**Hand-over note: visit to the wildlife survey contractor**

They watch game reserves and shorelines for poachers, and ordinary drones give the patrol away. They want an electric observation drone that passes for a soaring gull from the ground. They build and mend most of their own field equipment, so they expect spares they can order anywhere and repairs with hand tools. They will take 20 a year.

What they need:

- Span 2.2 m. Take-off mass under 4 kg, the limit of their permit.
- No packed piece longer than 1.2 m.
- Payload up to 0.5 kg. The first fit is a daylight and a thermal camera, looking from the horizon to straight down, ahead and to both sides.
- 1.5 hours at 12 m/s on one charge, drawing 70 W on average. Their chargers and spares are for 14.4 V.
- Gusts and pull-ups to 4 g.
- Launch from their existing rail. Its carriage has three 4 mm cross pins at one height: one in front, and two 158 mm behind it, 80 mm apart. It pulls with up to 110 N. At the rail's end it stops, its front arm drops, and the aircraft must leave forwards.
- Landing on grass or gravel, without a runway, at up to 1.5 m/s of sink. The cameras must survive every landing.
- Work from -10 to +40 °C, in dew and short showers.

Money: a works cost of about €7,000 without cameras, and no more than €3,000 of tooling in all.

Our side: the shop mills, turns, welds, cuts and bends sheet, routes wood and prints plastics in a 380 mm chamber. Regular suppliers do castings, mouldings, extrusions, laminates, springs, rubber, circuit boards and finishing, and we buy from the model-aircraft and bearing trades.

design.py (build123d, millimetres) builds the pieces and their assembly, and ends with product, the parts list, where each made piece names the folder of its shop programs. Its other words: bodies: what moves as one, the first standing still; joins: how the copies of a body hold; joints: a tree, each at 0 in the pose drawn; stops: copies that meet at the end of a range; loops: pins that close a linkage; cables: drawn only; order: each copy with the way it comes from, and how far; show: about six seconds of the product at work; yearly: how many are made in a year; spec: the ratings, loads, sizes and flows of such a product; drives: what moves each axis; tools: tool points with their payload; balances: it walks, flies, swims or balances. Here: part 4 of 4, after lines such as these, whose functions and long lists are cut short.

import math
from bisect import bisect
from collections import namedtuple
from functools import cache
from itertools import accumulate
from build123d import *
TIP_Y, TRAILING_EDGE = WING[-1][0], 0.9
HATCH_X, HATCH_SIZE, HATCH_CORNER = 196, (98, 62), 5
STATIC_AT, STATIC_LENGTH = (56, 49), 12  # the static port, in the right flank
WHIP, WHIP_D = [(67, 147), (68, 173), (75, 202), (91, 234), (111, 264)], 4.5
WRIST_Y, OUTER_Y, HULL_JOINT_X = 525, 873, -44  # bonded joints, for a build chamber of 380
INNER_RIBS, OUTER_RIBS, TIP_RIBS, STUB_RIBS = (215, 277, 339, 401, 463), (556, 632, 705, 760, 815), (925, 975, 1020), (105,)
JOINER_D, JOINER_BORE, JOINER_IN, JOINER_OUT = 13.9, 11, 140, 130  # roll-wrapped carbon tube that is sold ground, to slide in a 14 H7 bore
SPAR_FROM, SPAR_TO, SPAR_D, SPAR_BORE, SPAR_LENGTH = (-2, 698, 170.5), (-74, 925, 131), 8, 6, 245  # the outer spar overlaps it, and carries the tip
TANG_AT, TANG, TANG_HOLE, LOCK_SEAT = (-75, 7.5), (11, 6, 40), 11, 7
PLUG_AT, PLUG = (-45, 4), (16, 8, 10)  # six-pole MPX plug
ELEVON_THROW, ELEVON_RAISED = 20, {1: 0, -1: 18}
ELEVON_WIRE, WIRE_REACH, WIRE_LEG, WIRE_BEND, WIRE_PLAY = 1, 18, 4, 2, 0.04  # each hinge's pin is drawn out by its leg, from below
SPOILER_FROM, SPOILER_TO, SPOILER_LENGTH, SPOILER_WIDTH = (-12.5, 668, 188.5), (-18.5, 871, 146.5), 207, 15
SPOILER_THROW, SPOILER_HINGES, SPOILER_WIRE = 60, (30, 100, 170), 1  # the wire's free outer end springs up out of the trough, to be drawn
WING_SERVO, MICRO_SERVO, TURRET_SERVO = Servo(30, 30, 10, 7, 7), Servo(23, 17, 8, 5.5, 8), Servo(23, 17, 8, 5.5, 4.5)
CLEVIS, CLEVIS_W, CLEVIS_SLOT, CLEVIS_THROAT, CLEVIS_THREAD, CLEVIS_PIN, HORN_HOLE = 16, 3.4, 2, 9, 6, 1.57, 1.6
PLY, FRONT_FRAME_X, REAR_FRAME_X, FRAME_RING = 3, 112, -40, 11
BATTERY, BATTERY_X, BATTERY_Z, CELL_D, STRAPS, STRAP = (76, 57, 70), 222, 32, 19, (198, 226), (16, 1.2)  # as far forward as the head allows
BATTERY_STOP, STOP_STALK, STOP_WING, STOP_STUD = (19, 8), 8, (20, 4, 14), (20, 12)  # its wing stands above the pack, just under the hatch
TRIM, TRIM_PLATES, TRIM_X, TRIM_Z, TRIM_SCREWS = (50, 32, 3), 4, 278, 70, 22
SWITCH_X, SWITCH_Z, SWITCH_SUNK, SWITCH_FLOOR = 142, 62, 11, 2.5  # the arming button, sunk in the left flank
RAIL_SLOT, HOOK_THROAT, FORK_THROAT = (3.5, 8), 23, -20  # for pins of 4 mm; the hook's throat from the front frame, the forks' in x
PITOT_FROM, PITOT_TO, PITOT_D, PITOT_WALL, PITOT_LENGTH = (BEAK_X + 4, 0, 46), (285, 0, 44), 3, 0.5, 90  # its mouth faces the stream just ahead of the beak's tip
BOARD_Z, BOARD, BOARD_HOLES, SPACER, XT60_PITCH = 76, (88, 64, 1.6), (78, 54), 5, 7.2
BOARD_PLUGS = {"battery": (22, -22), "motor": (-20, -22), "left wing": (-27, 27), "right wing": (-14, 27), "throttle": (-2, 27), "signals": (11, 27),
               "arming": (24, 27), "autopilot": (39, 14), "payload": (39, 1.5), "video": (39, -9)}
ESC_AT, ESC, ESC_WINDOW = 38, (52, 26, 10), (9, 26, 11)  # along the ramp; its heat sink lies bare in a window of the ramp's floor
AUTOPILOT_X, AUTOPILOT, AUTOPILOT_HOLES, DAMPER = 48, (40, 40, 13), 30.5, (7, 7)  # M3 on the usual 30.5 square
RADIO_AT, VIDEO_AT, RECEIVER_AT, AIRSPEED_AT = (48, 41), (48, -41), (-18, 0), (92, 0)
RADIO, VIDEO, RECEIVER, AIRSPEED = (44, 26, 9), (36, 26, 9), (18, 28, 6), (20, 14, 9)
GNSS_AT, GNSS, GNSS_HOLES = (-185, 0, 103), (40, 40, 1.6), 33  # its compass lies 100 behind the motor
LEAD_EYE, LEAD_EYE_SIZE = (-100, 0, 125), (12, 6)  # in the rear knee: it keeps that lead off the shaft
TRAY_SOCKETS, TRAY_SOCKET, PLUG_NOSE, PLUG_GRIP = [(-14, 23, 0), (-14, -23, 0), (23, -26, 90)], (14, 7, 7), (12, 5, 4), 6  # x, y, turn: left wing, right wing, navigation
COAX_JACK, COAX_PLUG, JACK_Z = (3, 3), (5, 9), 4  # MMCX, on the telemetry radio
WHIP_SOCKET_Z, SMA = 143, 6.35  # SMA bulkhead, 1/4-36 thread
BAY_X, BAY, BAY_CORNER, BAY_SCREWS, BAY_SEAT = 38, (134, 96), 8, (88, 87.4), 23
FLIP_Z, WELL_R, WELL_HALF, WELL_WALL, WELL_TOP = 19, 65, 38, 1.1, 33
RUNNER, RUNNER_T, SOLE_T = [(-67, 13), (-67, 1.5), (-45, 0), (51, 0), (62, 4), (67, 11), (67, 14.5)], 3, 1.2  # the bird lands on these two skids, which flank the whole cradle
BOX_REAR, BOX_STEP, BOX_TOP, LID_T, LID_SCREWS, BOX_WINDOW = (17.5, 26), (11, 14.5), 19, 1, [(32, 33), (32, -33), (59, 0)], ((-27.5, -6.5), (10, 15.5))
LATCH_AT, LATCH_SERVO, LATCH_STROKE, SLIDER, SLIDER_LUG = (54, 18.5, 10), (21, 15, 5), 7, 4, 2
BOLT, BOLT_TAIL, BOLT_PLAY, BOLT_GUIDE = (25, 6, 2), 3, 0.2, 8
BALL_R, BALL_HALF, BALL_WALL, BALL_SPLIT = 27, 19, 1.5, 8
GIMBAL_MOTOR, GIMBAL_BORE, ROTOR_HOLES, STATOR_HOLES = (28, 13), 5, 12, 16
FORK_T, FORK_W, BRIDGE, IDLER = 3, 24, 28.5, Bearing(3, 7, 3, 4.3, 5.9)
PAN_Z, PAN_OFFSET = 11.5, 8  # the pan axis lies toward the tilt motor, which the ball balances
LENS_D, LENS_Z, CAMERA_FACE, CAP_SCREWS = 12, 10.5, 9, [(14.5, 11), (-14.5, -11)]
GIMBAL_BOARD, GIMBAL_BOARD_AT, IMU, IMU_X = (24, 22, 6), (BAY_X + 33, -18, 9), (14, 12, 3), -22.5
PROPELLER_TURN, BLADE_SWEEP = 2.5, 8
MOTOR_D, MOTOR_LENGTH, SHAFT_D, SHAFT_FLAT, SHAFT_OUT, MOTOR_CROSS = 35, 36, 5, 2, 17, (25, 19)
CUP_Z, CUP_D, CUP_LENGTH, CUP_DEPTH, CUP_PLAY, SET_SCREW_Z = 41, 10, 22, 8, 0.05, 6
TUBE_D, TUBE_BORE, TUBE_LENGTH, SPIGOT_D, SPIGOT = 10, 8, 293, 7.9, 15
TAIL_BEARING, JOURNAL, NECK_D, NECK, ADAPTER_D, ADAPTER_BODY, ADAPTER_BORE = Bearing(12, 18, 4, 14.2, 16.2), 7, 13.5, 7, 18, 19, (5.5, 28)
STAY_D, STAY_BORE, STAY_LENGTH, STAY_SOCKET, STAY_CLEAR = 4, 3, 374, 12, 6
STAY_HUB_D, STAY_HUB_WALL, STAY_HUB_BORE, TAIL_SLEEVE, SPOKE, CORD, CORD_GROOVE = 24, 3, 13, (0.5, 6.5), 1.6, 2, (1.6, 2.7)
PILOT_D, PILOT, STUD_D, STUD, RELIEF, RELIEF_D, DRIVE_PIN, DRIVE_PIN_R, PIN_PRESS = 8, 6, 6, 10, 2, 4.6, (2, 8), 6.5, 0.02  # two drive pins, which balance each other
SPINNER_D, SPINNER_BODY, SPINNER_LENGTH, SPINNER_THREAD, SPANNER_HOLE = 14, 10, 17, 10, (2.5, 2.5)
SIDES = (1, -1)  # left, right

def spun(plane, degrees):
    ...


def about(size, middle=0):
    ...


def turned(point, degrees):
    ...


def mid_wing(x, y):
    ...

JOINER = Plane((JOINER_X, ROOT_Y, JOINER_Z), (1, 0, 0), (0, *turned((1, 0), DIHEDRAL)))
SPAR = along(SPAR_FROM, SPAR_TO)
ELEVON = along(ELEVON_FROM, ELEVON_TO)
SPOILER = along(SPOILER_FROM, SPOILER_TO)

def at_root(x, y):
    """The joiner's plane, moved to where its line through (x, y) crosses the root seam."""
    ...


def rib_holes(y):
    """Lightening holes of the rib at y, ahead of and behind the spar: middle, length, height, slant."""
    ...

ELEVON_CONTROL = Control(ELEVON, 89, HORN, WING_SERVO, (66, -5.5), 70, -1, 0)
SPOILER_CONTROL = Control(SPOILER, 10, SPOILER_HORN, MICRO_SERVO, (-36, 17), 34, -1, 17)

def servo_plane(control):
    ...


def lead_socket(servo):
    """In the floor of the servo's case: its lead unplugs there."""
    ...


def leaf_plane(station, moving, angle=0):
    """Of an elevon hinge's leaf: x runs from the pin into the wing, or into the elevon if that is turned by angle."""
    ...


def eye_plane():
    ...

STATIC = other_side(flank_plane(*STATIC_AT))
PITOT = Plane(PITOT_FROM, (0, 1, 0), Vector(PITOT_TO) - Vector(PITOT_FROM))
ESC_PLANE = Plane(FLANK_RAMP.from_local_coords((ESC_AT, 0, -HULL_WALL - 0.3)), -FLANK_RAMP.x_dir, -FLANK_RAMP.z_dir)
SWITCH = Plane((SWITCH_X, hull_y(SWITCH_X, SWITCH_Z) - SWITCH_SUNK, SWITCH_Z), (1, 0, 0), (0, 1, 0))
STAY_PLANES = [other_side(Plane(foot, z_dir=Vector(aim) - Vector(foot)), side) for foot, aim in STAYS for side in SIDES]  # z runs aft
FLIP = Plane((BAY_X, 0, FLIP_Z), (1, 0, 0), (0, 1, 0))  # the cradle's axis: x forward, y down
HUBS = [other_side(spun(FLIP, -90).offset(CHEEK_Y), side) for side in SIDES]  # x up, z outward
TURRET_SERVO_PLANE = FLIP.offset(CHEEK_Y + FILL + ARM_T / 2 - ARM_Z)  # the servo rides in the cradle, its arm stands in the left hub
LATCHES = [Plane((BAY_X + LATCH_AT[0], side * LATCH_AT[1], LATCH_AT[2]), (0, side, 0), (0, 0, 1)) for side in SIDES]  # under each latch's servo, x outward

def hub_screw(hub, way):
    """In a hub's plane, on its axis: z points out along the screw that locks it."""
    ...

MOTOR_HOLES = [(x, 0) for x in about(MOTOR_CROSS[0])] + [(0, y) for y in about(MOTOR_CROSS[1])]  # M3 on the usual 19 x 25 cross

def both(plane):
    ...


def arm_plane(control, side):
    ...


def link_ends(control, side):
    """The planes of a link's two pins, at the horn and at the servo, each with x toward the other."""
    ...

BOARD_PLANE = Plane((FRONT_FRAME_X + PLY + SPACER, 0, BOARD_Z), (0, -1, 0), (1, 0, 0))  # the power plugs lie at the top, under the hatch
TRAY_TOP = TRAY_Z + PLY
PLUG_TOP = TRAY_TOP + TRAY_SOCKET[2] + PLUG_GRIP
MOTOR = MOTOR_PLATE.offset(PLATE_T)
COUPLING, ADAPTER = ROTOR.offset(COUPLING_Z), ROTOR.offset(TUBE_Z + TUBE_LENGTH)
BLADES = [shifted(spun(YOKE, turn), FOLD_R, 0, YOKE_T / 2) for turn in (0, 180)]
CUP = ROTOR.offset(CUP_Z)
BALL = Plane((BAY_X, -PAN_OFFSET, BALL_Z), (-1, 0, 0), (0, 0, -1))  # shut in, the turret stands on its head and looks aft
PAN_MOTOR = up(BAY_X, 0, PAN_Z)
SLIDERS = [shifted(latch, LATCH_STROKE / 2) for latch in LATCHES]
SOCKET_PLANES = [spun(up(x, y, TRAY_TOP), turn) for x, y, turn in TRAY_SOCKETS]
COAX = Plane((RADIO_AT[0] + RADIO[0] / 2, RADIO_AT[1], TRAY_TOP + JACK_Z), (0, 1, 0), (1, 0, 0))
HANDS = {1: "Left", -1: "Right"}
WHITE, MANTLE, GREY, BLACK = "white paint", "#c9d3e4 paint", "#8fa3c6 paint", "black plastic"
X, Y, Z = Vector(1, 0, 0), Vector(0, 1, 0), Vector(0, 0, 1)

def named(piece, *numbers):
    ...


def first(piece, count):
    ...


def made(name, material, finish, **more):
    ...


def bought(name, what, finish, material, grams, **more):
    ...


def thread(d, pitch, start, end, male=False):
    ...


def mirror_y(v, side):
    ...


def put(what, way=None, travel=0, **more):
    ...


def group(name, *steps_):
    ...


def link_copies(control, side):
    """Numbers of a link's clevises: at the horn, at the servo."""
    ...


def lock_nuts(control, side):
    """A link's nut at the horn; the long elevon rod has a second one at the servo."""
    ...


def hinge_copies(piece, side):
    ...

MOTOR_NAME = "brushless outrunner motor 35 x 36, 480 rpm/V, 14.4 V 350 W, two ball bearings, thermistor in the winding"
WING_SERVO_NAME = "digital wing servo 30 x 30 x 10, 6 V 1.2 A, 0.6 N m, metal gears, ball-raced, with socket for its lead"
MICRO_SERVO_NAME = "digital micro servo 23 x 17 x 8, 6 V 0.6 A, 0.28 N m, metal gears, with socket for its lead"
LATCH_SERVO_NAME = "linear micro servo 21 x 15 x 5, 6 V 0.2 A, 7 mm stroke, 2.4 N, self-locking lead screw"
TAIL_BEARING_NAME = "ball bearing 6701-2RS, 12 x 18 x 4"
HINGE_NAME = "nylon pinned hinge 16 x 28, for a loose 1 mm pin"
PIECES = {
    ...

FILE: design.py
    **made("Left spoiler", "PA12", "#33364a paint"), **made("Right spoiler", "PA12", "#33364a paint"),
    **made("Elevon wire", "stainless steel 304", "stainless steel"), **made("Spoiler wire", "stainless steel 304", "stainless steel", flexible=True),
    **made("Horn", "phenolic laminate", BLACK), **made("Pitot tube", "brass C260", "brass"), **made("Static port", "brass C260", "brass"),
    **made("Wing tang", "aluminium 6061-T6", "aluminium", threads=[thread(4, 0.7, (0, -TANG_HOLE, 0), (0, -TANG_HOLE, TANG[1]))]),
    **made("Centre sleeve", "aluminium 6061-T6", "aluminium"), **made("Launch hook", "aluminium 6061-T6", "aluminium"),
    **made("Front frame", "plywood", "plywood"), **made("Rear frame", "plywood", "plywood"),
    **made("Avionics tray", "plywood", "plywood"), **made("Battery tray", "plywood", "plywood"), **made("Power board", "FR4", "green plastic"),
    **made("Motor plate", "aluminium 7075-T6", "aluminium"), **made("Propeller yoke", "aluminium 7075-T6", "aluminium"),
    **made("Propeller adapter", "aluminium 7075-T6", "aluminium", threads=[thread(STUD_D, 1, (0, 0, ADAPTER_BODY + PILOT + RELIEF), (0, 0, ADAPTER_BODY + PILOT + STUD), True)]),
    **made("Shaft coupling", "aluminium 7075-T6", "aluminium"), **made("Bearing seat", "aluminium 6061-T6", "aluminium"),
    **made("Battery stop", "PA12", "white plastic"), **made("Trim plate", "brass C260", "brass"),
    **made("Spinner", "aluminium 6061-T6", "aluminium", threads=[thread(STUD_D, 1, (0, 0, 0), (0, 0, SPINNER_THREAD))]),
    **made("Payload housing", "PA12", WHITE), **made("Turret cradle", "PA12", WHITE), **made("Turret hub", "PA12", "white plastic"), **made("Pan pad", "foam", "black rubber"),
    **made("Cradle lid", "ABS", BLACK), **made("Latch bolt", "aluminium 7075-T6", "aluminium"), **made("Stay hub", "PA12", "white plastic"),
    **made("Spar web", "plywood", "plywood"), **made("Inner spar cover", "PA12", GREY), **made("Outer spar cover", "PA12", GREY),
    **made("Inlet screen", "stainless steel 304", "stainless steel"),
    **made("Gimbal fork", "PA12", "black paint"), **made("Camera ball", "PA12", "black paint"), **made("Camera cap", "PA12", "black paint"),

    **bought("Eye", "taxidermy glass eye 13 mm", "#30363b plastic", "glass", 1),
    **bought("Wing joiner", "roll-wrapped carbon tube, ground, 13.9 x 11, 270 long", BLACK, "carbon fibre", 24), **bought("Outer spar", "carbon tube 8 x 6, 245 long", BLACK, "carbon fibre", 8),
    **bought("Upper cap", "pultruded carbon strip 8 x 1, 640 long, sprung on to its web", BLACK, "carbon fibre", 8),
    **bought("Lower cap", "pultruded carbon strip 6 x 1.5, 640 long, sprung on to its web", BLACK, "carbon fibre", 9),
    **bought("Tail stay", f"pultruded carbon tube {STAY_D} x {STAY_BORE}, {STAY_LENGTH} long", BLACK, "carbon fibre", 3.2),
    **bought("Tail inner ring", TAIL_BEARING_NAME, "steel", "steel", 1.3), **bought("Tail outer ring", TAIL_BEARING_NAME, "steel", "steel", 1.8),
    **bought("Latch servo", LATCH_SERVO_NAME, "green plastic", "FR4", 1.8), **bought("Latch slider", LATCH_SERVO_NAME, BLACK, "PA6", 0.1),
    **bought("Hatch tape", "waterproof vinyl tape, 8 wide", "#eeead6 plastic", "PVC", 0.5, flexible=True),
    **bought("Tray socket", "keyed socket, six poles, 2 mm pitch, 3 A", "white plastic", "PA6", 0.5), **bought("Back plug", "keyed plug, six poles, 2 mm pitch, 3 A", "white plastic", "PA6", 0.5),
    **bought("Coax plug", "MMCX coaxial plug", "brass", "brass", 0.7),
    **bought("Fixed leaf", HINGE_NAME, "white plastic", "PA6", 0.2), **bought("Moving leaf", HINGE_NAME, "white plastic", "PA6", 0.2),
    **bought("Incidence pin", "carbon rod 5, 50 long", BLACK, "carbon fibre", 1.5), **bought("Drive shaft", f"carbon tube 10 x 8, {TUBE_LENGTH} long", BLACK, "carbon fibre", 13),
    **bought("Wing plug", "MPX plug, six poles, keyed", "green plastic", "PA6", 2), **bought("Wing socket", "MPX socket, six poles, keyed", "green plastic", "PA6", 2),
    **bought("Elevon servo", WING_SERVO_NAME, "#b3252b paint", "aluminium", 21), **bought("Elevon servo arm", WING_SERVO_NAME, BLACK, "steel", 2),
    **bought("Spoiler servo", MICRO_SERVO_NAME, "#b3252b paint", "aluminium", 8), **bought("Spoiler servo arm", MICRO_SERVO_NAME, BLACK, "steel", 1),
    **bought("Turret servo", f"{MICRO_SERVO_NAME}, 180 degrees", "#b3252b paint", "aluminium", 8), **bought("Turret servo arm", f"{MICRO_SERVO_NAME}, 180 degrees", BLACK, "steel", 1),
    **bought("Clevis", "spring steel clip-on clevis M2, with its pin", "zinc steel", "steel", 0.8, flexible=True, threads=[thread(2, 0.4, (CLEVIS, 0, 0), (CLEVIS_THROAT, 0, 0))]),
    **bought("Motor stator", MOTOR_NAME, "copper", "steel", 65, threads=[thread(3, 0.5, (x, y, 0), (x, y, 5.5)) for x, y in MOTOR_HOLES]),
    **bought("Motor rotor", MOTOR_NAME, "black paint", "steel", 50),
    **bought("Drive cup", "hardened drive cup 10 x 22 for a 5 mm shaft and a 6 mm ball with cross pin", "blackened steel", "steel", 9,
             threads=[thread(3, 0.5, (0, -CUP_D / 2, SET_SCREW_Z), (0, -SHAFT_D / 2, SET_SCREW_Z))]),
    **bought("Shaft ring", "snap ring clip DIN 9927 for a 12 mm shaft", "blackened steel", "spring steel", 0.4, flexible=True),
    **bought("Bore ring", "snap ring clip DIN 9928 for an 18 mm bore", "blackened steel", "spring steel", 0.5, flexible=True),
    **bought("Blade", "folding propeller blade 13.5 x 7 inch, 8 mm root, of a balanced pair", "#25252d plastic", "carbon-filled nylon", 8),
    **bought("Speed controller", "brushless speed controller 40 A, 17 V, with brake, current limit and an input for the motor's thermistor", "#1f3f8f plastic", "FR4", 36),
    **bought("Battery", "lithium-ion battery 4S3P 18650, 14.4 V 10.5 Ah, with protection board, 40 A fuse, thermistor and lifting loop", "#2a62c9 plastic", "steel", 600),
    **bought("Battery strap", "hook-and-loop strap 16 x 300", BLACK, "fabric", 4, flexible=True), **bought("Pan washer", "silicone washer 2 x 6 x 1.5", "black rubber", "silicone", 0.05),
    **bought("Spacer", "hexagon spacer M3 x 5, male and female", "nickel", "brass", 1.2, threads=[thread(3, 0.5, (0, 0, 0), (0, 0, -6), True), thread(3, 0.5, (0, 0, SPACER), (0, 0, 1))]),
    **bought("Arming switch", "latching push button switch M7, 30 V 1 A", "red plastic", "brass", 3, threads=[thread(7, 0.75, (0, 0, 0), (0, 0, 6), True)]),
    **bought("Switch nut", "panel nut M7 x 0.75", "nickel", "brass", 0.6, threads=[thread(7, 0.75, (0, 0, 0), (0, 0, 2))]),
    **bought("Autopilot", "flight controller 5 V 2 W with gyros and accelerometers, 30.5 mm holes", "#3b3f45 plastic", "FR4", 22),
    **bought("Damper", "vibration mount M3, 7 x 7", BLACK, "steel", 1.2,  # rubber between steel ends, drawn as one solid
             threads=[thread(3, 0.5, (0, 0, 0), (0, 0, -6.5), True), thread(3, 0.5, (0, 0, DAMPER[1]), (0, 0, DAMPER[1] - 5))]),
    **bought("Telemetry radio", "telemetry radio modem 433 MHz, 5 V 1 W", "aluminium", "FR4", 14), **bought("Video transmitter", "video transmitter 9 to 12 V 3 W with chip aerial", "#3b3f45 plastic", "FR4", 14),
    **bought("Control receiver", "radio control receiver 5 V 0.3 W", "#1f3f8f plastic", "FR4", 3), **bought("Airspeed sensor", "air data sensor 5 V: airspeed and barometer, with pitot and static nipples", "white plastic", "FR4", 3),
    **bought("Navigation receiver", "satellite navigation receiver with compass, 5 V 0.3 W", "#c9a27a plastic", "FR4", 16),
    **bought("Whip antenna", "flexible whip antenna 433 MHz, SMA", BLACK, "steel", 6, threads=[thread(SMA, 0.706, (0, 0, WHIP_SOCKET_Z - WHIP[0][1]), (0, 0, WHIP_SOCKET_Z - WHIP[0][1] - 6), True)]),
    **bought("Antenna socket", "SMA bulkhead socket", "brass", "brass", 3, threads=[thread(SMA, 0.706, (0, 0, 0), (0, 0, -6.5))]),
    **bought("Gimbal stator", "gimbal motor 28 x 13, 12 V 2 W, hollow shaft, ball bearings, magnetic encoder", "black paint", "steel", 14,
             threads=[thread(2, 0.4, (0, y, 0), (0, y, 4.5)) for y in about(STATOR_HOLES)]),
    **bought("Gimbal rotor", "gimbal motor 28 x 13, 12 V 2 W, hollow shaft, ball bearings, magnetic encoder", "aluminium", "steel", 10,
             threads=[thread(2, 0.4, (x, 0, GIMBAL_MOTOR[1]), (x, 0, 9.5)) for x in about(ROTOR_HOLES)]),
    **bought("Gimbal controller", "two-axis gimbal controller 9 to 12 V, conformally coated, with serial link, encoder and gyro inputs, video switch and three 6 V servo outputs", "green plastic", "FR4", 5),
    **bought("Camera gyro", "gyro and accelerometer board 14 x 12, 3.3 V", "green plastic", "FR4", 1),
    **bought("Daylight camera", "daylight camera module 19 x 19, 9 to 12 V 1.5 W", BLACK, "aluminium", 9),
    **bought("Thermal camera", "thermal camera core 21 x 21 with germanium lens, 0.5 W", "#3b3f45 plastic", "aluminium", 14),
    **{name: {"bought": what} for name, what in {
        "Magnet": "MAGNET 5x2", "Hull dowel": "ISO2338 3x6", "Wing dowel": "ISO2338 3x16", "Drive pin": "ISO2338 2x8", "Cross pin": "ISO2338 2x10",
        "Insert M3": "INSERT M3x5", "Elevon pushrod": "ROD M2x50", "Spoiler pushrod": "ROD M2x14", "Stop stud": f"ROD M3x{STOP_STUD[0]}",
        "Wing screw": "ISO7380 M4x10", "Shell screw": "ISO7380 M3x10", "Shell washer": "ISO7089 M3", "Tail screw": "ISO7380 M3x10", "Hook screw": "ISO7380 M3x10",
        "Payload screw": "ISO7380 M3x10", "Board screw": "ISO7380 M3x5", "Autopilot screw": "ISO7380 M3x6", "Motor screw": "ISO7380 M3x6", "Trim screw": "ISO7380 M3x20",
        "Hub screw": "TAPPING 2.2x6.5", "Lid screw": "TAPPING 2.2x6.5", "Turret servo screw": "TAPPING 2.2x6.5", "Pan screw": "ISO7045 M2x8",
        "Battery tray screw": "ISO10642 M3x8", "Servo screw": "TAPPING 2.2x9.5", "Cap screw": "TAPPING 2.2x9.5", "Receiver screw": "TAPPING 2.2x6.5",
        "Plate screw": "ISO7380 M3x12", "Plate washer": "ISO7089 M3", "Plate nut": "ISO10511 M3", "Blade screw": "ISO4762 M3x20", "Idler screw": "ISO4762 M3x8", "Set screw": "ISO4026 M3x3", "Blade nut": "ISO10511 M3",
        "Damper nut": "ISO4032 M3", "Spacer nut": "ISO4032 M3", "Lock nut": "ISO4032 M2", "Short gimbal screw": "ISO7045 M2x5", "Long gimbal screw": "ISO7045 M2x6",
        "Idler inner ring": "BEARING 683", "Idler outer ring": "BEARING 683", "Tail O-ring": f"ORING {STAY_HUB_D}x{CORD}"}.items()}}

FOLD = [-BLADE_SWEEP, 90 - BLADE_SWEEP]
HULL_INSERTS, SHELL_INSERTS, BALL_INSERT = first("Insert M3", 9), named("Insert M3", *range(10, 16)), "Insert M3-16"
CRADLE_BODY, FORK, CAMERA_BALL = "turret cradle", "gimbal fork", "camera ball"
LATCH_NAMES, STAY_COPIES = ["left latch", "right latch"], first("Tail stay", len(STAY_PLANES))
UNLATCHED = dict.fromkeys(LATCH_NAMES, LATCH_STROKE)
BODIES = {
    "airframe": ["Front hull-1"],
    "propeller": ["Motor rotor-1", "Drive cup-1", "Set screw-1", "Shaft coupling-1", "Cross pin-1", "Drive shaft-1", "Propeller adapter-1", "Tail inner ring-1", "Shaft ring-1",
                  *first("Drive pin", 2), "Propeller yoke-1", "Spinner-1", *first("Blade screw", 2), *first("Blade nut", 2)],
    "blade 1": ["Blade-1"], "blade 2": ["Blade-2"],
    CRADLE_BODY: ["Turret cradle-1", "Turret servo-1", "Gimbal controller-1", "Pan pad-1", "Gimbal stator-1", *first("Turret servo screw", 2), *first("Pan washer", 2), *first("Pan screw", 2),
                  "Cradle lid-1", *first("Lid screw", len(LID_SCREWS)), *first("Latch servo", 2)],
    **{latch: [f"Latch slider-{n}", f"Latch bolt-{n}"] for n, latch in enumerate(LATCH_NAMES, 1)},
    FORK: ["Gimbal fork-1", "Gimbal rotor-1", "Gimbal stator-2", "Idler outer ring-1", *first("Long gimbal screw", 4)],
    CAMERA_BALL: ["Camera ball-1", "Camera cap-1", "Gimbal rotor-2", "Daylight camera-1", "Thermal camera-1", "Camera gyro-1", "Idler inner ring-1", "Idler screw-1", BALL_INSERT,
                  *first("Cap screw", 2), *first("Short gimbal screw", 2)]}
JOINTS = [
    {"name": "propeller", "type": "hinge", "on": "airframe", "moves": "propeller", "at": MOTOR.offset(MOTOR_LENGTH / 2).origin, "axis": -X},
    *({"name": f"fold {n}", "type": "hinge", "on": "propeller", "moves": f"blade {n}", "at": blade.origin, "axis": -blade.y_dir, "range": FOLD, "holds_by": "load"}
      for n, blade in enumerate(BLADES, 1)),
    {"name": "turret", "type": "hinge", "on": "airframe", "moves": CRADLE_BODY, "at": FLIP.origin, "axis": -Y, "range": [0, 180], "after": UNLATCHED, "lifted": True},
    *({"name": name, "type": "slide", "on": CRADLE_BODY, "moves": name, "at": slider.offset(3).origin, "axis": -slider.x_dir, "range": [0, LATCH_STROKE]}
      for name, slider in zip(LATCH_NAMES, SLIDERS)),
    {"name": "pan", "type": "hinge", "on": CRADLE_BODY, "moves": FORK, "at": PAN_MOTOR.offset(6).origin, "axis": -Z, "range": [-170, 170]},
    {"name": "tilt", "type": "hinge", "on": FORK, "moves": CAMERA_BALL, "at": BALL.origin, "axis": Y, "range": [0, 120]}]  # from the horizon to 30 past straight down
DRIVES = [
    {"joint": "propeller", "by": ["Motor stator-1", "Motor rotor-1"], "rated": 0.3, "peak": 0.45, "speed": 36000},  # at 6000 rpm the propeller takes 0.4 N m, 21 A
    {"joint": "turret", "by": ["Turret servo-1", "Turret servo arm-1"], "rated": 0.2, "peak": 0.28, "speed": 300},
    *({"joint": latch, "by": [f"Latch servo-{n}", f"Latch slider-{n}"], "rated": 1.5, "peak": 2.4, "speed": 40} for n, latch in enumerate(LATCH_NAMES, 1)),
    *({"joint": joint, "by": [f"Gimbal stator-{n}", f"Gimbal rotor-{n}"], "rated": 0.02, "peak": 0.04, "speed": 180} for n, joint in enumerate(("pan", "tilt"), 1))]
STOPS = [*({"joint": f"fold {n}", "at": at, "between": [f"Blade-{n}", "Propeller yoke-1"]} for n in (1, 2) for at in FOLD),
         {"joint": "turret", "at": 0, "between": ["Turret cradle-1", "Payload housing-1"]},
         *({"joint": latch, "at": at, "between": [f"Latch slider-{n}", f"Latch servo-{n}"]} for n, latch in enumerate(LATCH_NAMES, 1) for at in (0, LATCH_STROKE))]
LOOPS = []
JOINS = [
    ["Front hull-1", "Rear hull-1", "glue"], ["Beak-1", "Front hull-1", "glue"], ["Pitot tube-1", "Beak-1", "glue"],
    *([copy, "Front hull-1", "glue"] for copy in (*first("Eyelid", 2), *first("Eye", 2), *first("Magnet", 2), *first("Hull dowel", 2), "Front frame-1", "Rear frame-1", "Static port-1", "Inlet screen-1")),
    ["Hatch tape-1", "Front hull-1", "glue"], ["Hatch tape-1", "Head hatch-1", "glue"],
    *([copy, "Head hatch-1", "glue"] for copy in named("Magnet", 3, 4)), ["Magnet-1", "Magnet-3", "magnet"], ["Magnet-2", "Magnet-4", "magnet"],
    *([copy, "Avionics tray-1", "glue"] for copy in ("Front frame-1", "Rear frame-1")), ["Stop stud-1", "Battery stop-1", "glue"],
    *([copy, "Back shell-1", "glue"] for copy in ("Centre sleeve-1", "Antenna socket-1", *first("Wing socket", 2))),
    ["Shaft coupling-1", "Drive shaft-1", "glue"], ["Propeller adapter-1", "Drive shaft-1", "glue"], ["Bearing seat-1", "Stay hub-1", "glue"],
    *([stay, copy, "glue"] for stay in STAY_COPIES for copy in ("Stay hub-1", "Rear frame-1")),
    *([stay, "Avionics tray-1", "glue"] for stay in STAY_COPIES[:-2]), *([stay, "Front hull-1", "glue"] for stay in STAY_COPIES[-2:]),
    ["Coax plug-1", "Telemetry radio-1", "press"], *([f"Back plug-{n}", f"Tray socket-{n}", "press"] for n in range(1, len(TRAY_SOCKETS) + 1)),
    ["Tail inner ring-1", "Propeller adapter-1", "press"], *([pin, "Propeller adapter-1", "press"] for pin in first("Drive pin", 2)), ["Cross pin-1", "Shaft coupling-1", "press"],
    ["Shaft ring-1", "Propeller adapter-1", "clamp"], ["Bore ring-1", "Bearing seat-1", "clamp"],
    ["Idler outer ring-1", "Gimbal fork-1", "glue"], ["Daylight camera-1", "Camera cap-1", "glue"], ["Thermal camera-1", "Camera cap-1", "glue"],
    # these units sit on adhesive pads, and peel off to be changed
    *([copy, "Avionics tray-1", "glue"] for copy in ("Telemetry radio-1", "Video transmitter-1", "Control receiver-1", "Airspeed sensor-1", *first("Tray socket", len(TRAY_SOCKETS)))),
    *([copy, "Turret cradle-1", "glue"] for copy in first("Latch servo", 2)),
    ["Speed controller-1", "Front hull-1", "glue"], ["Gimbal controller-1", "Turret cradle-1", "glue"], ["Camera gyro-1", "Camera ball-1", "glue"],
    # the inserts are knurled and melted in; their knurls are left off
    *([copy, "Front hull-1", "press"] for copy in HULL_INSERTS), *([copy, "Back shell-1", "press"] for copy in SHELL_INSERTS), [BALL_INSERT, "Camera ball-1", "press"],
    # the straps close on their own hook and loop
    *([strap, copy, "tie"] for strap in first("Battery strap", 2) for copy in ("Battery-1", "Battery tray-1"))]

for n, side in enumerate(SIDES, 1):
    hand = HANDS[side]
    inner, outer, tip = (f"{hand} {piece}-1" for piece in ("inner wing", "outer wing", "wing tip"))
    JOINS += [[inner, outer, "glue"], [outer, tip, "glue"], [f"Horn-{n}", f"{hand} elevon-1", "glue"],
              *([f"{piece}-{n}", inner, "glue"] for piece in ("Wing joiner", "Incidence pin", "Wing tang", "Wing plug", "Inner spar cover", "Outer spar cover")),
              *([f"{piece}-{n}", outer, "glue"] for piece in ("Outer spar", "Outer spar cover")), [f"Outer spar-{n}", tip, "glue"],
              *([f"{piece}-{n}", f"Spar web-{n}", "glue"] for piece in ("Upper cap", "Lower cap")),
              [f"Upper cap-{n}", inner, "glue"],  # over its first 20 mm only: the spar's one bond to the wing
              *([copy, outer, "glue"] for copy in named("Wing dowel", n, n + 2, n + 4))]
    for panel, fixed, moving, pin in zip((outer, outer, outer, tip), *(hinge_copies(piece, side) for piece in ("Fixed leaf", "Moving leaf", "Elevon wire"))):
        JOINS += [[fixed, panel, "glue"], [moving, f"{hand} elevon-1", "glue"], [pin, fixed, "press"]]
    # surface, its control, its range, and its torque (rated, peak) and speed after the link
    for surface, control, limits, (rated, peak, speed) in (
            ("Elevon", ELEVON_CONTROL, [-ELEVON_THROW - ELEVON_RAISED[side], ELEVON_THROW - ELEVON_RAISED[side]], (0.7, 1.0, 210)),
            ("Spoiler", SPOILER_CONTROL, [0, SPOILER_THROW], (0.2, 0.28, 460))):
        name, ends = f"{hand} {surface}".lower(), link_copies(control, side)
        axis, (at_horn, at_servo) = mirror_y(control.hinge.z_dir, side) * side, link_ends(control, side)
        BODIES[name] = [f"{hand} {surface.lower()}-1", *([f"Horn-{n}", *hinge_copies("Moving leaf", side)] if control is ELEVON_CONTROL else [])]
        BODIES[f"{name} arm"] = [f"{surface} servo arm-{n}"]
        BODIES[f"{name} link"] = [f"{surface} pushrod-{n}", *lock_nuts(control, side), *named("Clevis", *ends)]
        JOINTS += [{"name": name, "type": "hinge", "on": "airframe", "moves": name, "at": mirror_y(control.hinge.offset(100).origin, side), "axis": axis, "range": limits},
                   {"name": f"{name} servo", "type": "hinge", "on": "airframe", "moves": f"{name} arm", "at": arm_plane(control, side).origin, "axis": axis},
                   {"name": f"{name} link", "type": "hinge", "on": f"{name} arm", "moves": f"{name} link", "at": at_servo.origin, "axis": axis}]
        LOOPS.append({"between": [f"{name} link", name], "at": at_horn.origin, "axis": axis})
        DRIVES.append({"joint": name, "by": [f"{surface} servo-{n}", f"{surface} servo arm-{n}"], "rated": rated, "peak": peak, "speed": speed})


def wing_steps(side):
    n, hand = SIDES.index(side) + 1, HANDS[side]
    way = lambda plane, *v: mirror_y(plane.from_local_coords(v) - plane.origin, side)
    spar, joiner, raised = way(SPAR, 0, 0, 1), way(JOINER, 0, 0, 1), spun(ELEVON, ELEVON_RAISED[side])
    below = way(ELEVON, 0, 1, 0)

    def link(surface, control):
        ends, planes = link_copies(control, side), link_ends(control, side)
        return group(f"{hand} {surface} link", put(f"{surface} pushrod-{n}"), *(put(nut, -plane.x_dir, 10) for nut, plane in zip(lock_nuts(control, side), planes)),
                     *(put(f"Clevis-{k}", -plane.x_dir, 10) for k, plane in zip(ends, planes)))

    def cover(surface, control):
        out = way(control.hinge, 0, 1, 0)
        return [put(f"{hand} {surface} servo cover-1", out, 20), put(named("Servo screw", *link_copies(control, side)), out, 25)]

    # the hinges are bonded with their pins in, and so come to lie on one line
    hinges = [put([fixed, moving], way(leaf_plane(0, True, ELEVON_RAISED[side]), -1, 0, 0), 20) for fixed, moving in zip(hinge_copies("Fixed leaf", side), hinge_copies("Moving leaf", side))]
    pins = put(hinge_copies("Elevon wire", side), path=[way(ELEVON, 0, 0, WIRE_REACH + 1), below * 20])
    main_spar = group(f"{hand} spar", put(f"Spar web-{n}"), put(f"Upper cap-{n}", Z, 100), put(f"Lower cap-{n}", -Z, 100))
    return [main_spar, link("Elevon", ELEVON_CONTROL), link("Spoiler", SPOILER_CONTROL), group(f"{hand} elevon", put(f"{hand} elevon-1"), *hinges, pins), group(
        f"{hand} wing",
        put(f"{hand} outer wing-1"),
        put([f"Outer spar-{n}", f"Wing dowel-{n + 2}"], spar, SPAR_LENGTH), put(named("Wing dowel", n, n + 4), Y * -side, 20),
        put(f"{hand} wing tip-1", spar, 70), put(f"{hand} inner wing-1", Y * -side, 30),
        put(f"@{hand} spar", -Z, 130), put(f"Inner spar cover-{n}", -Z, 100), put(f"Outer spar cover-{n}", -Z, 100),
        put([f"{piece}-{n}" for piece in ("Wing joiner", "Incidence pin", "Wing tang", "Wing plug")], -joiner, JOINER_OUT + 10),
        put(f"{hand} spoiler-1", path=[way(SPOILER, 0, -2.6, 0), way(SPOILER, -2.6, -1, 0), way(SPOILER, 0, -20, 0)]),
        put(f"Spoiler wire-{n}", way(SPOILER, 0, 0, 1), SPOILER_LENGTH + 10),
        put(f"@{hand} elevon", way(leaf_plane(0, False), -1, 0, 0), 30),
        put([f"Elevon servo-{n}", f"Elevon servo arm-{n}"], below, 30),
        put(f"@{hand} Elevon link", -link_ends(ELEVON_CONTROL, side)[0].x_dir, 90), put(f"Horn-{n}", way(raised, 0, -1, 0), 30),
        put([f"Spoiler servo-{n}", f"Spoiler servo arm-{n}"], way(SPOILER, 0, 1, 0), 30), put(f"@{hand} Spoiler link", way(SPOILER, 0, 1, 0), 30),
        *cover("elevon", ELEVON_CONTROL), *cover("spoiler", SPOILER_CONTROL))]


ORDER = [
    put("Front hull-1"), put([*HULL_INSERTS[:3], *first("Magnet", 2)], Z, 130), put(HULL_INSERTS[3:7], -Z, 30), put(HULL_INSERTS[7:], -X, 30), put(first("Hull dowel", 2), -X, 15),
    *(put(f"{piece}-{n}", plane.z_dir, 10) for piece in ("Eyelid", "Eye") for n, plane in enumerate(both(eye_plane()), 1)),
    put("Beak-1", X, 70), put("Pitot tube-1", -PITOT.z_dir, PITOT_LENGTH + 5), put("Static port-1", STATIC.z_dir, STATIC_LENGTH + 5),
    put("Arming switch-1", path=[Y * -25, X * -90, Z * 100]), put("Switch nut-1", Y, 20),
    *(put(plate, path=[X * -70, Z * 90]) for plate in first("Trim plate", TRIM_PLATES)), put(first("Trim screw", 2), path=[X * -70, Z * 90]),
    put("Inlet screen-1", Z, 120),
    put("Battery tray-1", path=[X * -10, Z * 4, X * -150, Z * 130]), put(first("Battery tray screw", 2), Z, 120),
    put("Speed controller-1", path=[ESC_PLANE.z_dir * 15, Z * 100]),
    group("front frame", put("Front frame-1"), put(first("Spacer", 4), X, 15), put(first("Spacer nut", 4), -X, 10), put("Power board-1", X, 15), put(first("Board screw", 4), X, 20)),
    group("motor", put("Motor plate-1"), put(["Motor stator-1", "Motor rotor-1"], -X, 10), put(first("Motor screw", 4), X, 10), put("Drive cup-1", -X, 20), put("Set screw-1", -CUP.y_dir, 10)),
    group("rear frame", put("Rear frame-1"), put("@motor", -X, 10), put(first("Plate screw", 4), -X, 60), put(first("Plate washer", 4), X, 10), put(first("Plate nut", 4), X, 10)),
    group("avionics", put("Avionics tray-1"), put(first("Damper", 4), Z, 15), put(first("Damper nut", 4), -Z, 10), put("Autopilot-1", Z, 15), put(first("Autopilot screw", 4), Z, 20),
          put(["Telemetry radio-1", "Video transmitter-1", "Control receiver-1", "Airspeed sensor-1", *first("Tray socket", len(TRAY_SOCKETS))], Z, 25),
          put("@front frame", X, 25), put("@rear frame", -X, 20)),
    put("@avionics", Z, 150), put("Launch hook-1", -Z, 50), put(first("Hook screw", 2), path=[X * -20, Z * -50]),
    # a dummy shaft keeps the hub on the motor's axis while the stays' epoxy sets
    group("tail", put("Rear hull-1"), put("Tail O-ring-1", -X, 15), put("Stay hub-1", path=[X * 150, Z * -7, X * 85, Z * 100]),
          *(put(name, -stay.z_dir, STAY_LENGTH) for name, stay in zip(STAY_COPIES, STAY_PLANES))),
    put("@tail", -X, 90),
    group("tail bearing", put("Bearing seat-1"), put(["Tail inner ring-1", "Tail outer ring-1"], -X, 15), put("Bore ring-1", -X, 10)),
    group("coupling", put("Shaft coupling-1"), put("Cross pin-1", COUPLING.x_dir, 12)),
    group("shaft", put("Propeller adapter-1"), put(first("Drive pin", 2), -X, 30), put("@tail bearing", X, 30), put("Shaft ring-1", X, 25), put("Drive shaft-1", X, 20), put("@coupling", X, 20)),
    put("@shaft", -X, TUBE_LENGTH + 40),  # the seat is bonded with the ball in its cup, and so lies true to the motor
    group("blades", put("Propeller yoke-1"), *(step for n, blade in enumerate(BLADES, 1) for step in (
        put(f"Blade-{n}", blade.x_dir, 15), put(f"Blade screw-{n}", blade.y_dir, 25), put(f"Blade nut-{n}", -blade.y_dir, 10)))),
    put("@blades", -X, 30), put("Spinner-1", -X, 15),
    *(step for side in SIDES for step in wing_steps(side)),
    group("back", put("Back shell-1"), put(["Centre sleeve-1", "Antenna socket-1", *SHELL_INSERTS, "Navigation receiver-1"], -Z, 80),
          put(first("Receiver screw", 4), -Z, 50), put("Whip antenna-1", Z, 15),
          *(step for n, (side, root) in enumerate(zip(SIDES, both(JOINER)), 1) for step in (
              put(f"Wing socket-{n}", root.z_dir, 20), put(f"@{HANDS[side]} wing", root.z_dir, JOINER_IN + 10), put(f"Wing screw-{n}", mirror_y(JOINER.y_dir, side), 25)))),
    # the back is propped over the tray while its leads are plugged in
    put(first("Back plug", len(TRAY_SOCKETS)), Z, 60), put("Coax plug-1", path=[X * 5, Z * 60]),
    put("@back", Z, 80), put(first("Shell washer", 4), -Z, 90), put([*first("Shell screw", 4), *first("Tail screw", 2)], -Z, 100),
    group("cameras", put("Camera cap-1"), put(["Daylight camera-1", "Thermal camera-1"], -BALL.x_dir, 20)),
    group("ball", put("Camera ball-1"), put(BALL_INSERT, -Y, 10), put("Camera gyro-1", BALL.x_dir, 40), put(["Gimbal stator-2", "Gimbal rotor-2"], Y, 10),
          put(first("Short gimbal screw", 2), -Y, 45), put("@cameras", BALL.x_dir, 25), put(first("Cap screw", 2), BALL.x_dir, 25)),
    group("gimbal", put("Gimbal fork-1"), put(["Idler inner ring-1", "Idler outer ring-1"], -Y, 15), put(["Gimbal stator-1", "Gimbal rotor-1"], -Z, 10),
          put(first("Long gimbal screw", 2), Z, 50), put("@ball", Z, 50), put(named("Long gimbal screw", 3, 4), Y, 10), put("Idler screw-1", -Y, 15)),
    group("turret", put("Turret cradle-1"), put(["Turret servo-1", "Turret servo arm-1"], path=[Y * -3, Z * 20]), put(first("Turret servo screw", 2), Z, 15),
          *(step for n, latch in enumerate(LATCHES, 1) for step in (
              put(f"Latch bolt-{n}", latch.x_dir, BOLT[0]), put([f"Latch servo-{n}", f"Latch slider-{n}"], path=[X * -11, Z * 20]))),
          put(["Gimbal controller-1", "Pan pad-1"], Z, 25), put("Cradle lid-1", Z, 20), put(first("Lid screw", len(LID_SCREWS)), Z, 15),
          put("@gimbal", Z, 30), put(first("Pan washer", 2), -Z, 10), put(first("Pan screw", 2), -Z, 15)),
    group("payload", put("@turret"),
          put("Payload housing-1", Z, 90, aside={copy: latch.x_dir * -LATCH_STROKE for name, latch in zip(LATCH_NAMES, LATCHES) for copy in BODIES[name]}),
          *(step for n, (side, hub) in enumerate(zip(SIDES, HUBS), 1) for step in (put(f"Turret hub-{n}", hub.z_dir, 20), put(f"Hub screw-{n}", hub_screw(hub, side).z_dir, 15)))),
    put("@payload", -Z, 90), put(first("Payload screw", 4), -Z, 25),
    put("Battery-1", path=[X * (HATCH_X - BATTERY_X), Z * 120]), put(first("Battery strap", 2), in_place="tied"),
    group("stop", put("Battery stop-1"), put("Stop stud-1", -Z, 15)), put("@stop", Z, 110),
    group("hatch", put("Head hatch-1"), put(named("Magnet", 3, 4), -Z, 10)), put("@hatch", Z, 30), put("Hatch tape-1", Z, 30)]


def cable(d, colours, leave, points, arrive, bodies=(), spread=(0, 0), sideways=Y):
    """One lead for each colour, side by side through the points. bodies: those of the last points, if they aren't on the airframe; spread: the terminals' pitch at its ends."""
    points, bodies = [Vector(p) for p in points], ["airframe"] * (len(points) - len(bodies)) + list(bodies)
    ways = [leave, *((b - a).normalized() + (c - b).normalized() for a, b, c in zip(points, points[1:], points[2:])), arrive]
    pitches = [max(pitch, 1.15 * d) for pitch in (spread[0], *[0] * (len(points) - 2), spread[1])]
    leads = [{"d": d, "finish": f"{colour} rubber", "through": []} for colour in colours.split()]
    for body, point, way, pitch in zip(bodies, points, (way.normalized() for way in ways), pitches):
        sideways = (sideways - way * way.dot(sideways)).normalized()
        for n, lead in enumerate(leads):
            lead["through"].append([body, point + sideways * pitch * (n - (len(leads) - 1) / 2), way])
    return leads


def from_board(plug, rise):
    """The socket on the power board, and a point straight ahead of it."""
    foot = BOARD_PLANE.from_local_coords((*BOARD_PLUGS[plug], BOARD[2]))
    return [foot, foot + X * rise]


def under_board(plug, y):
    """From a socket of the bottom row round the board's edge, and aft through the front frame at y."""
    foot, ahead = from_board(plug, 7)
    return [foot, ahead, (ahead.X + 7, (foot.Y + y) / 2, 42), (ahead.X, y, 35), (FRONT_FRAME_X, y, 35)]


def beside_board(plug, z):
    """From a socket at the right edge, and aft through the front frame at z."""
    foot, ahead = from_board(plug, 6)
    return [foot, ahead, (ahead.X + 5, foot.Y - 5, (foot.Z + z) / 2), (ahead.X, foot.Y - 10, z), (FRONT_FRAME_X, foot.Y - 10, z)]


def on_tray(at, size, end):
    """The socket at the front (1) or rear (-1) end of a unit on the tray."""
    return at[0] + end * (size[0] / 2 - 3), at[1], TRAY_TOP + 3.7


def on_autopilot(x, y):
    return AUTOPILOT_X + x, y, TRAY_TOP + DAMPER[1] + 6


def rib_hole(y, x):
    """The middle of the lightening hole that lies nearest x in the rib at y."""
    return min((middle for middle, *_ in rib_holes(y)), key=lambda middle: abs(middle.X - x))

def wing_leads(side):
    """From the board, under the tray and up to its socket there; from the plug in a service loop to the root socket; and from the plug through the ribs behind the spar to the socket in each servo."""
    plug, handed = at_root(*PLUG_AT), lambda points: [mirror_y(Vector(p), side) for p in points]
    outward = mirror_y(plug.z_dir, side)
    start = [*under_board("left wing", 25), (106, 26, 44), (104, 32, 62)] if side > 0 else [*under_board("right wing", 15), (107.5, 14, 42), (108, 6, 58), (108, -18, 69), (105, -32, 73)]
    x, y, _ = TRAY_SOCKETS[0]
    flank = [(95, 45, 79), (72, 44, 83), (28, 43, 83), (13, 41, 87), (5, 34, 96), (-1, 25, 96), (x + TRAY_SOCKET[0] / 2, y, TRAY_TOP + 2)]
    loop = [(x, y, PLUG_TOP), (-14, 29, 119), (-16, 26, 134), (-19, 15, 139), (-22, 5, 131), (-25, 5, 115), (-28, 15, 106), (-29, 36, 105), (-30, 57, 114), (-31, 76, 124), (-40, 105, 132)]
    found = cable(1.3, "red black orange yellow", X, [*start, *handed(flank)], -X)
    found += cable(1.3, "red black orange yellow", Z, handed([*loop, plug.offset(-PLUG[2]).origin]), outward, sideways=X)
    for control, lane, last in ((ELEVON_CONTROL, 3.5, []), (SPOILER_CONTROL, -3.5, [(-44, 582, 188.5), (-50, 606, 183.5), (-44, OUTER_RIBS[1], 179.8)])):
        servo = servo_plane(control)
        run = [rib_hole(y, x) + X * lane for y, x in zip((*INNER_RIBS, WRIST_Y, OUTER_RIBS[0]), (-35, -35, -25, -15, -15, -15, -15))]
        points = [plug.from_local_coords((lane, 0, PLUG[2])), *run, *last, servo.from_local_coords(lead_socket(control.servo))]
        found += cable(1.2, "brown red orange", outward, handed(points), mirror_y(servo.z_dir, side), sideways=X)
    return found


def turret_lead(colours, lane, points, arrive, bodies=(), d=0.5):
    """From a lane of the gimbal controller's sockets, which face aft."""
    x, y, z = GIMBAL_BOARD_AT
    points = [(x - GIMBAL_BOARD[0] / 2 + 3, y + lane, z + 3.7), (x - GIMBAL_BOARD[0] / 2 - 1, y + lane, z + 3.7), *points]
    return cable(d, colours, -X, points, arrive, [*[CRADLE_BODY] * (len(points) - len(bodies)), *bodies], sideways=Z)


def through_pan_axis(colours, x, points, arrive, bodies):
    """Under the pan motor, through its hollow shaft at x from the axis, and out between the fork's bridge and the ball; the further points are about the ball's centre."""
    lane = 1.5 * x - 2
    under = [(BAY_X + 7 + x, GIMBAL_BOARD_AT[1] + lane + 0.5, 10.5), (BAY_X + x, -12, 8.5), (BAY_X + x, -3.2, 8.5), (BAY_X + x, 0, PAN_Z + 0.5)]
    over_ = [BALL.from_local_coords(p) for p in [(-x, PAN_OFFSET, BRIDGE + 4), (-x, 13, BRIDGE - 2), (-x, 22, 24.5), *points]]
    return turret_lead(colours, lane, [*under, *over_], arrive, [*[FORK] * (len(over_) - len(bodies)), *bodies])


def through_tilt_axis(x):
    """Through the slot in the fork's arm, and in again by the tilt motor's hollow shaft."""
    return [(-x, 30, 22.5), (-x, 37, 17), (-x, 37.8, 5), (-x, 33, 0), (-x, BALL_HALF + 3, 0), (-x, BALL_HALF - 3, 0)]


def on_stator(plane, degrees):
    return plane.from_local_coords((*turned((GIMBAL_MOTOR[0] / 2, 0), degrees), 2))


# Only the plugs between back and tray are drawn, and a lead's several signal cores are drawn as one
CABLES = [
    # battery, power board, speed controller, motor and its thermistor
    *cable(3.5, "red black", X, [*from_board("battery", 22), (164, -13, 97), (BATTERY_X - BATTERY[0] / 2 + 1, -19, BATTERY_Z + BATTERY[2] - 7)], X, spread=(XT60_PITCH, 5), sideways=Z),
    *cable(3.5, "red black", X, [*from_board("motor", 17), (154, 33, 94), (147, 46, 84), (129, 50, 72), (FRONT_FRAME_X, 50, 66), ESC_PLANE.from_local_coords((ESC[0] / 2 + 9, 0, ESC[2] / 2))],
           -X, spread=(XT60_PITCH, XT60_PITCH), sideways=Z),
    *cable(3, "black yellow red", -ESC_PLANE.x_dir, [ESC_PLANE.from_local_coords((-ESC[0] / 2, 0, ESC[2] / 2)), (8, 50, 56), (-12, 45, 43), (-32, 38, 37), (-44, 20, 38), (-46, 4, 47),
                                                     MOTOR.from_local_coords((0, MOTOR_D / 2, 3))], Z, spread=(5, 0), sideways=Z),
    *cable(0.8, "white white", -ESC_PLANE.x_dir, [ESC_PLANE.from_local_coords((-ESC[0] / 2, 10, ESC[2] / 2)), (8, 46, 67), (-16, 41, 53), (-32, 31, 47), (-44, 21, 53),
                                                  MOTOR.from_local_coords((*turned((MOTOR_D / 2, 0), 55), 3))], Z - Y, sideways=Z),
    *cable(1, "white black", X, [*from_board("throttle", 7), (134.5, 9, 53.5), (135, 28, 56), (129, 44, 56), (FRONT_FRAME_X, 49, 56), (84, 50, 53), ESC_PLANE.from_local_coords((20, -9, ESC[2]))],
           Y - X, sideways=Z),
    *cable(1.2, "black black", X, [*from_board("arming", 8), (140, -14, 51), (143, 10, 58), (SWITCH_X, 27, SWITCH_Z), SWITCH.offset(-14).origin], Y, spread=(0, 5)),
    # servos
    *(lead for side in SIDES for lead in wing_leads(side)),
    # autopilot, its receivers and sensors, and the pitot and static hoses
    *cable(1.2, "white black", X, [*under_board("signals", -14), (105, -13, 44), (103.5, -12, 68), (99, -14, 90), (89, -12, 103), (76, -5, 104), on_autopilot(17, -4)], -X),
    *cable(0.9, "red black grey", X, [*beside_board("autopilot", 62), (102, -44, 63), (96, -32, 70), (92, -24, 88), (84, -22, 105), (71, -20, 115), (57, -19.5, 115),
                                      on_autopilot(5, -19.5)], -Z, sideways=Z),
    *cable(0.9, "red black white", X, [on_tray(RECEIVER_AT, RECEIVER, 1), (2, 0, 96), (18, 2, 103), on_autopilot(-17, 2)], X),
    *cable(0.9, "red black grey", X, [Vector(GNSS_AT) + Vector(18, 0, -2), (-145, 0, 109), LEAD_EYE, (-40, 0, 126), (5, 2, 130), (24, 14, 132), (38, 24, 133), (52, 16, 135),
                                      (54, -4, 137), (50, -22, 137), (36, -29, 133), (25, -27, 120), (*TRAY_SOCKETS[2][:2], PLUG_TOP)], -Z),
    *cable(0.9, "red black grey", Y, [SOCKET_PLANES[2].from_local_coords((TRAY_SOCKET[0] / 2, 0, 2)), (22, -15, 95), (23, -9, 102), on_autopilot(-17, -6)], X, sideways=X),
    *cable(0.9, "red black white", -X, [on_tray(RADIO_AT, RADIO, -1), (22, 41, 97), (19, 38, 105), (28, 30, 114), (47, 22, 116), on_autopilot(5, 18.5)], -Z),
    *cable(1.8, "brown", X, [COAX.offset(COAX_PLUG[1]).origin, (86, 37, 98), (88, 24, 105), (100, 10, 114), (104, -10, 122), (94, -26, 128), (80, -23, 131), (79, -8, 133),
                             (85, 10, 130), (81, 24, 126), (69, 23, 122), (66, 11, 120), (WHIP[0][0], 2, 122), (WHIP[0][0], 0, WHIP_SOCKET_Z - 14)], Z),  # coaxial
    *cable(0.9, "red black white", -X, [on_tray(AIRSPEED_AT, AIRSPEED, -1), (79, 1, 96), (73, 3, 103), on_autopilot(17, 3)], -X),
    *cable(4.5, "clear", PITOT.z_dir, [PITOT.offset(PITOT_LENGTH).origin, (299, -0.5, 44.2), (280, -11, 44), (264, -26, 51), (243, -35, 59), (190, -39, 54), (152, -35, 42),
                                       (130, -28, 34), (FRONT_FRAME_X + 1, -26, 34), (100.5, -22, 47), (96, -6, 68), (AIRSPEED_AT[0] + 3.5, 0, TRAY_TOP)], Z),
    *cable(4.5, "clear", -STATIC.z_dir, [STATIC.offset(-STATIC_LENGTH).origin, (57.5, -50, 56.5), (66, -45.5, 66), (82, -38, 75), (88, -17, 74), (AIRSPEED_AT[0] - 3.5, 0, TRAY_TOP)], Z),
    # video transmitter; the module's lead, in by the right hub, to the gimbal controller
    *cable(0.9, "red black yellow", X, [*beside_board("video", 102), (92, -46, 99), (76, -42, 95), on_tray(VIDEO_AT, VIDEO, 1)], -X, sideways=Z),
    *cable(0.8, "red black grey", X, [*beside_board("payload", 70), (85, -54, 70), (55, -54, 67), (41, -48, 53), (BAY_X, -45, 28), (BAY_X, -40, FLIP_Z + 0.3), (BAY_X, -34, FLIP_Z),
                                      (46, -27, 16.5), (55, -24.5, 13), Vector(GIMBAL_BOARD_AT) + Vector(3 - GIMBAL_BOARD[0] / 2, -6.5, 3.7)], X, [CRADLE_BODY] * 3, sideways=Z),
    # turret servo; latch servos; phases and encoder of the pan motor, and of the tilt motor; cameras; the ball's gyro
    *turret_lead("brown red orange", 6, [(54.5, -10.5, 13), (53.8, -4, 15), (53.6, 3, 17), (51, 11, FLIP_Z), TURRET_SERVO_PLANE.from_local_coords(lead_socket(TURRET_SERVO))], Y, d=0.7),
    *(lead for side, x, via in zip(SIDES, (70, 76), ([(74, 0, 12), (86, 2, 12)], [(80, -3, 12), (86, -3, 12)])) for lead in cable(
        0.6, "brown red orange", Y, [(x, GIMBAL_BOARD_AT[1] + GIMBAL_BOARD[1] / 2, 11), *via, (89, side * (LATCH_AT[1] - LATCH_SERVO[0] / 2), 11.5)], Y * side, [CRADLE_BODY] * 4, sideways=Z)),
    *turret_lead("black black black", 4, [(53, -12, 13.3), on_stator(PAN_MOTOR, -38)], Y - X),
    *turret_lead("red black white", 2, [(51, -15, 13.3), on_stator(PAN_MOTOR, -58)], Y - X),
    *through_pan_axis("black black black", -1.2, [(3, 28, 20), (4, 30, 13.4)], Z, []),
    *through_pan_axis("red black white", 1.2, [(-3, 28, 20), (-4, 30, 13.4)], Z, []),
    *through_pan_axis("red black grey", -0.4, [*through_tilt_axis(-0.4), (2, 9.5, 3)], -Y - Z / 2, [CAMERA_BALL] * 3),
    *through_pan_axis("red black blue", 0.4, [*through_tilt_axis(0.4), (-4, 12, 0), (-13, 9, 0), (IMU_X + 1, 5, 0)], X, [CAMERA_BALL] * 5),
    *cable(0.6, "red black grey", X, [BALL.from_local_coords(p) for p in ((CAMERA_FACE - 14, 0, LENS_Z), (-15, 0, 0), (CAMERA_FACE - 11, 0, -LENS_Z))], -X, [CAMERA_BALL] * 3)]

product = {
    "name": "Gull drone", "yearly": 20, "pieces": PIECES, "bodies": BODIES, "joins": JOINS, "joints": JOINTS, "loops": LOOPS, "stops": STOPS, "drives": DRIVES,
    "tools": [{"on": "Payload housing-1", "at": BALL.origin, "payload_kg": 0.5}], "balances": True,
    # Rails, all from the battery (14.4 V, 40 A fuse) through its XT60 plug, which is the isolator, and the power board:
    #   14.4 V, 24 A: shunt, speed controller (40 A, which holds the motor to 350 W and reads its thermistor), three phases to the motor, which needs no encoder and is braked electrically
    # Each converter has a fuse of its own behind the common 10 A, so that a fault in the payload or in one wing leaves the rest at work:
    #   6 V, 3 A for each wing (2 A fuse): tray plug, wing plug, elevon servo (1.2 A) and spoiler servo (0.6 A), each with its own driver and potentiometer
    #   5 V, 3 A (2 A fuse): autopilot, and from its sockets the navigation receiver, control receiver, telemetry radio and air data sensor
    #   12 V, 1 A (1.25 A fuse; 10 V from an empty battery): video transmitter; gimbal controller, which drives the turret servo, both latch servos (0.2 A) and the pan and tilt motors,
    #     reads both encoders and the ball's gyro, and feeds both cameras. The autopilot's serial link to it carries the angles, the turret's command and the choice of camera.
    # The arming switch lies in the throttle line: open, it stops the motor and leaves autopilot and servos at work.
    "cables": CABLES, "order": ORDER,
    "show": [
        {"move": UNLATCHED, "seconds": 0.3},
        {"move": {"propeller": 1080, "fold 1": FOLD[0], "fold 2": FOLD[0], "left elevon": 18, "turret": 180}, "seconds": 1.2, "steady": True},
        {"move": {"propeller": 2160, "left elevon": 18, "right elevon": -36, "left spoiler": 60, "tilt": 90}, "seconds": 1.2, "steady": True},
        {"move": {"propeller": 3240, "left elevon": -18, "right elevon": 0, "left spoiler": 0, "right spoiler": 60, "pan": 120, "tilt": 30}, "seconds": 1.4, "steady": True},
        {"move": {"propeller": 3600, "left elevon": 0, "right elevon": -18, "left spoiler": 60, "pan": 0, "tilt": 0}, "seconds": 1.2},
        {"move": {"fold 1": FOLD[1], "fold 2": FOLD[1], "left spoiler": 0, "right spoiler": 0, "turret": 0}, "seconds": 1.2},
        {"move": dict.fromkeys(LATCH_NAMES, 0), "seconds": 0.3}],
    "spec": {"grams": 2800, "size": [None, 2 * TIP_Y, None], "volts": 14.4, "watts": 70, "run_hours": 1.5,
             "loads": [*({"on": f"{hand} outer wing-1", "newtons": 55, "way": Z, "at": mirror_y(mid_wing(30, 600), side)} for side, hand in HANDS.items()),  # 4 g: 25 N m at each root
                       {"on": "Launch hook-1", "newtons": 110, "way": X}, {"on": "Launch hook-1", "newtons": 62, "way": -Z},  # the carriage's pull, and its hold on the nose
                       {"on": "Payload housing-1", "newtons": 47, "way": Z, "at": (FORK_THROAT - 2, WELL_HALF + RUNNER_T / 2, RAIL_SLOT[1])},
                       {"on": "Payload housing-1", "newtons": 20, "way": -Z},
                       {"on": "Payload housing-1", "newtons": 320, "way": Z}]}}  # a landing at 1.5 m/s of sink, on the skids
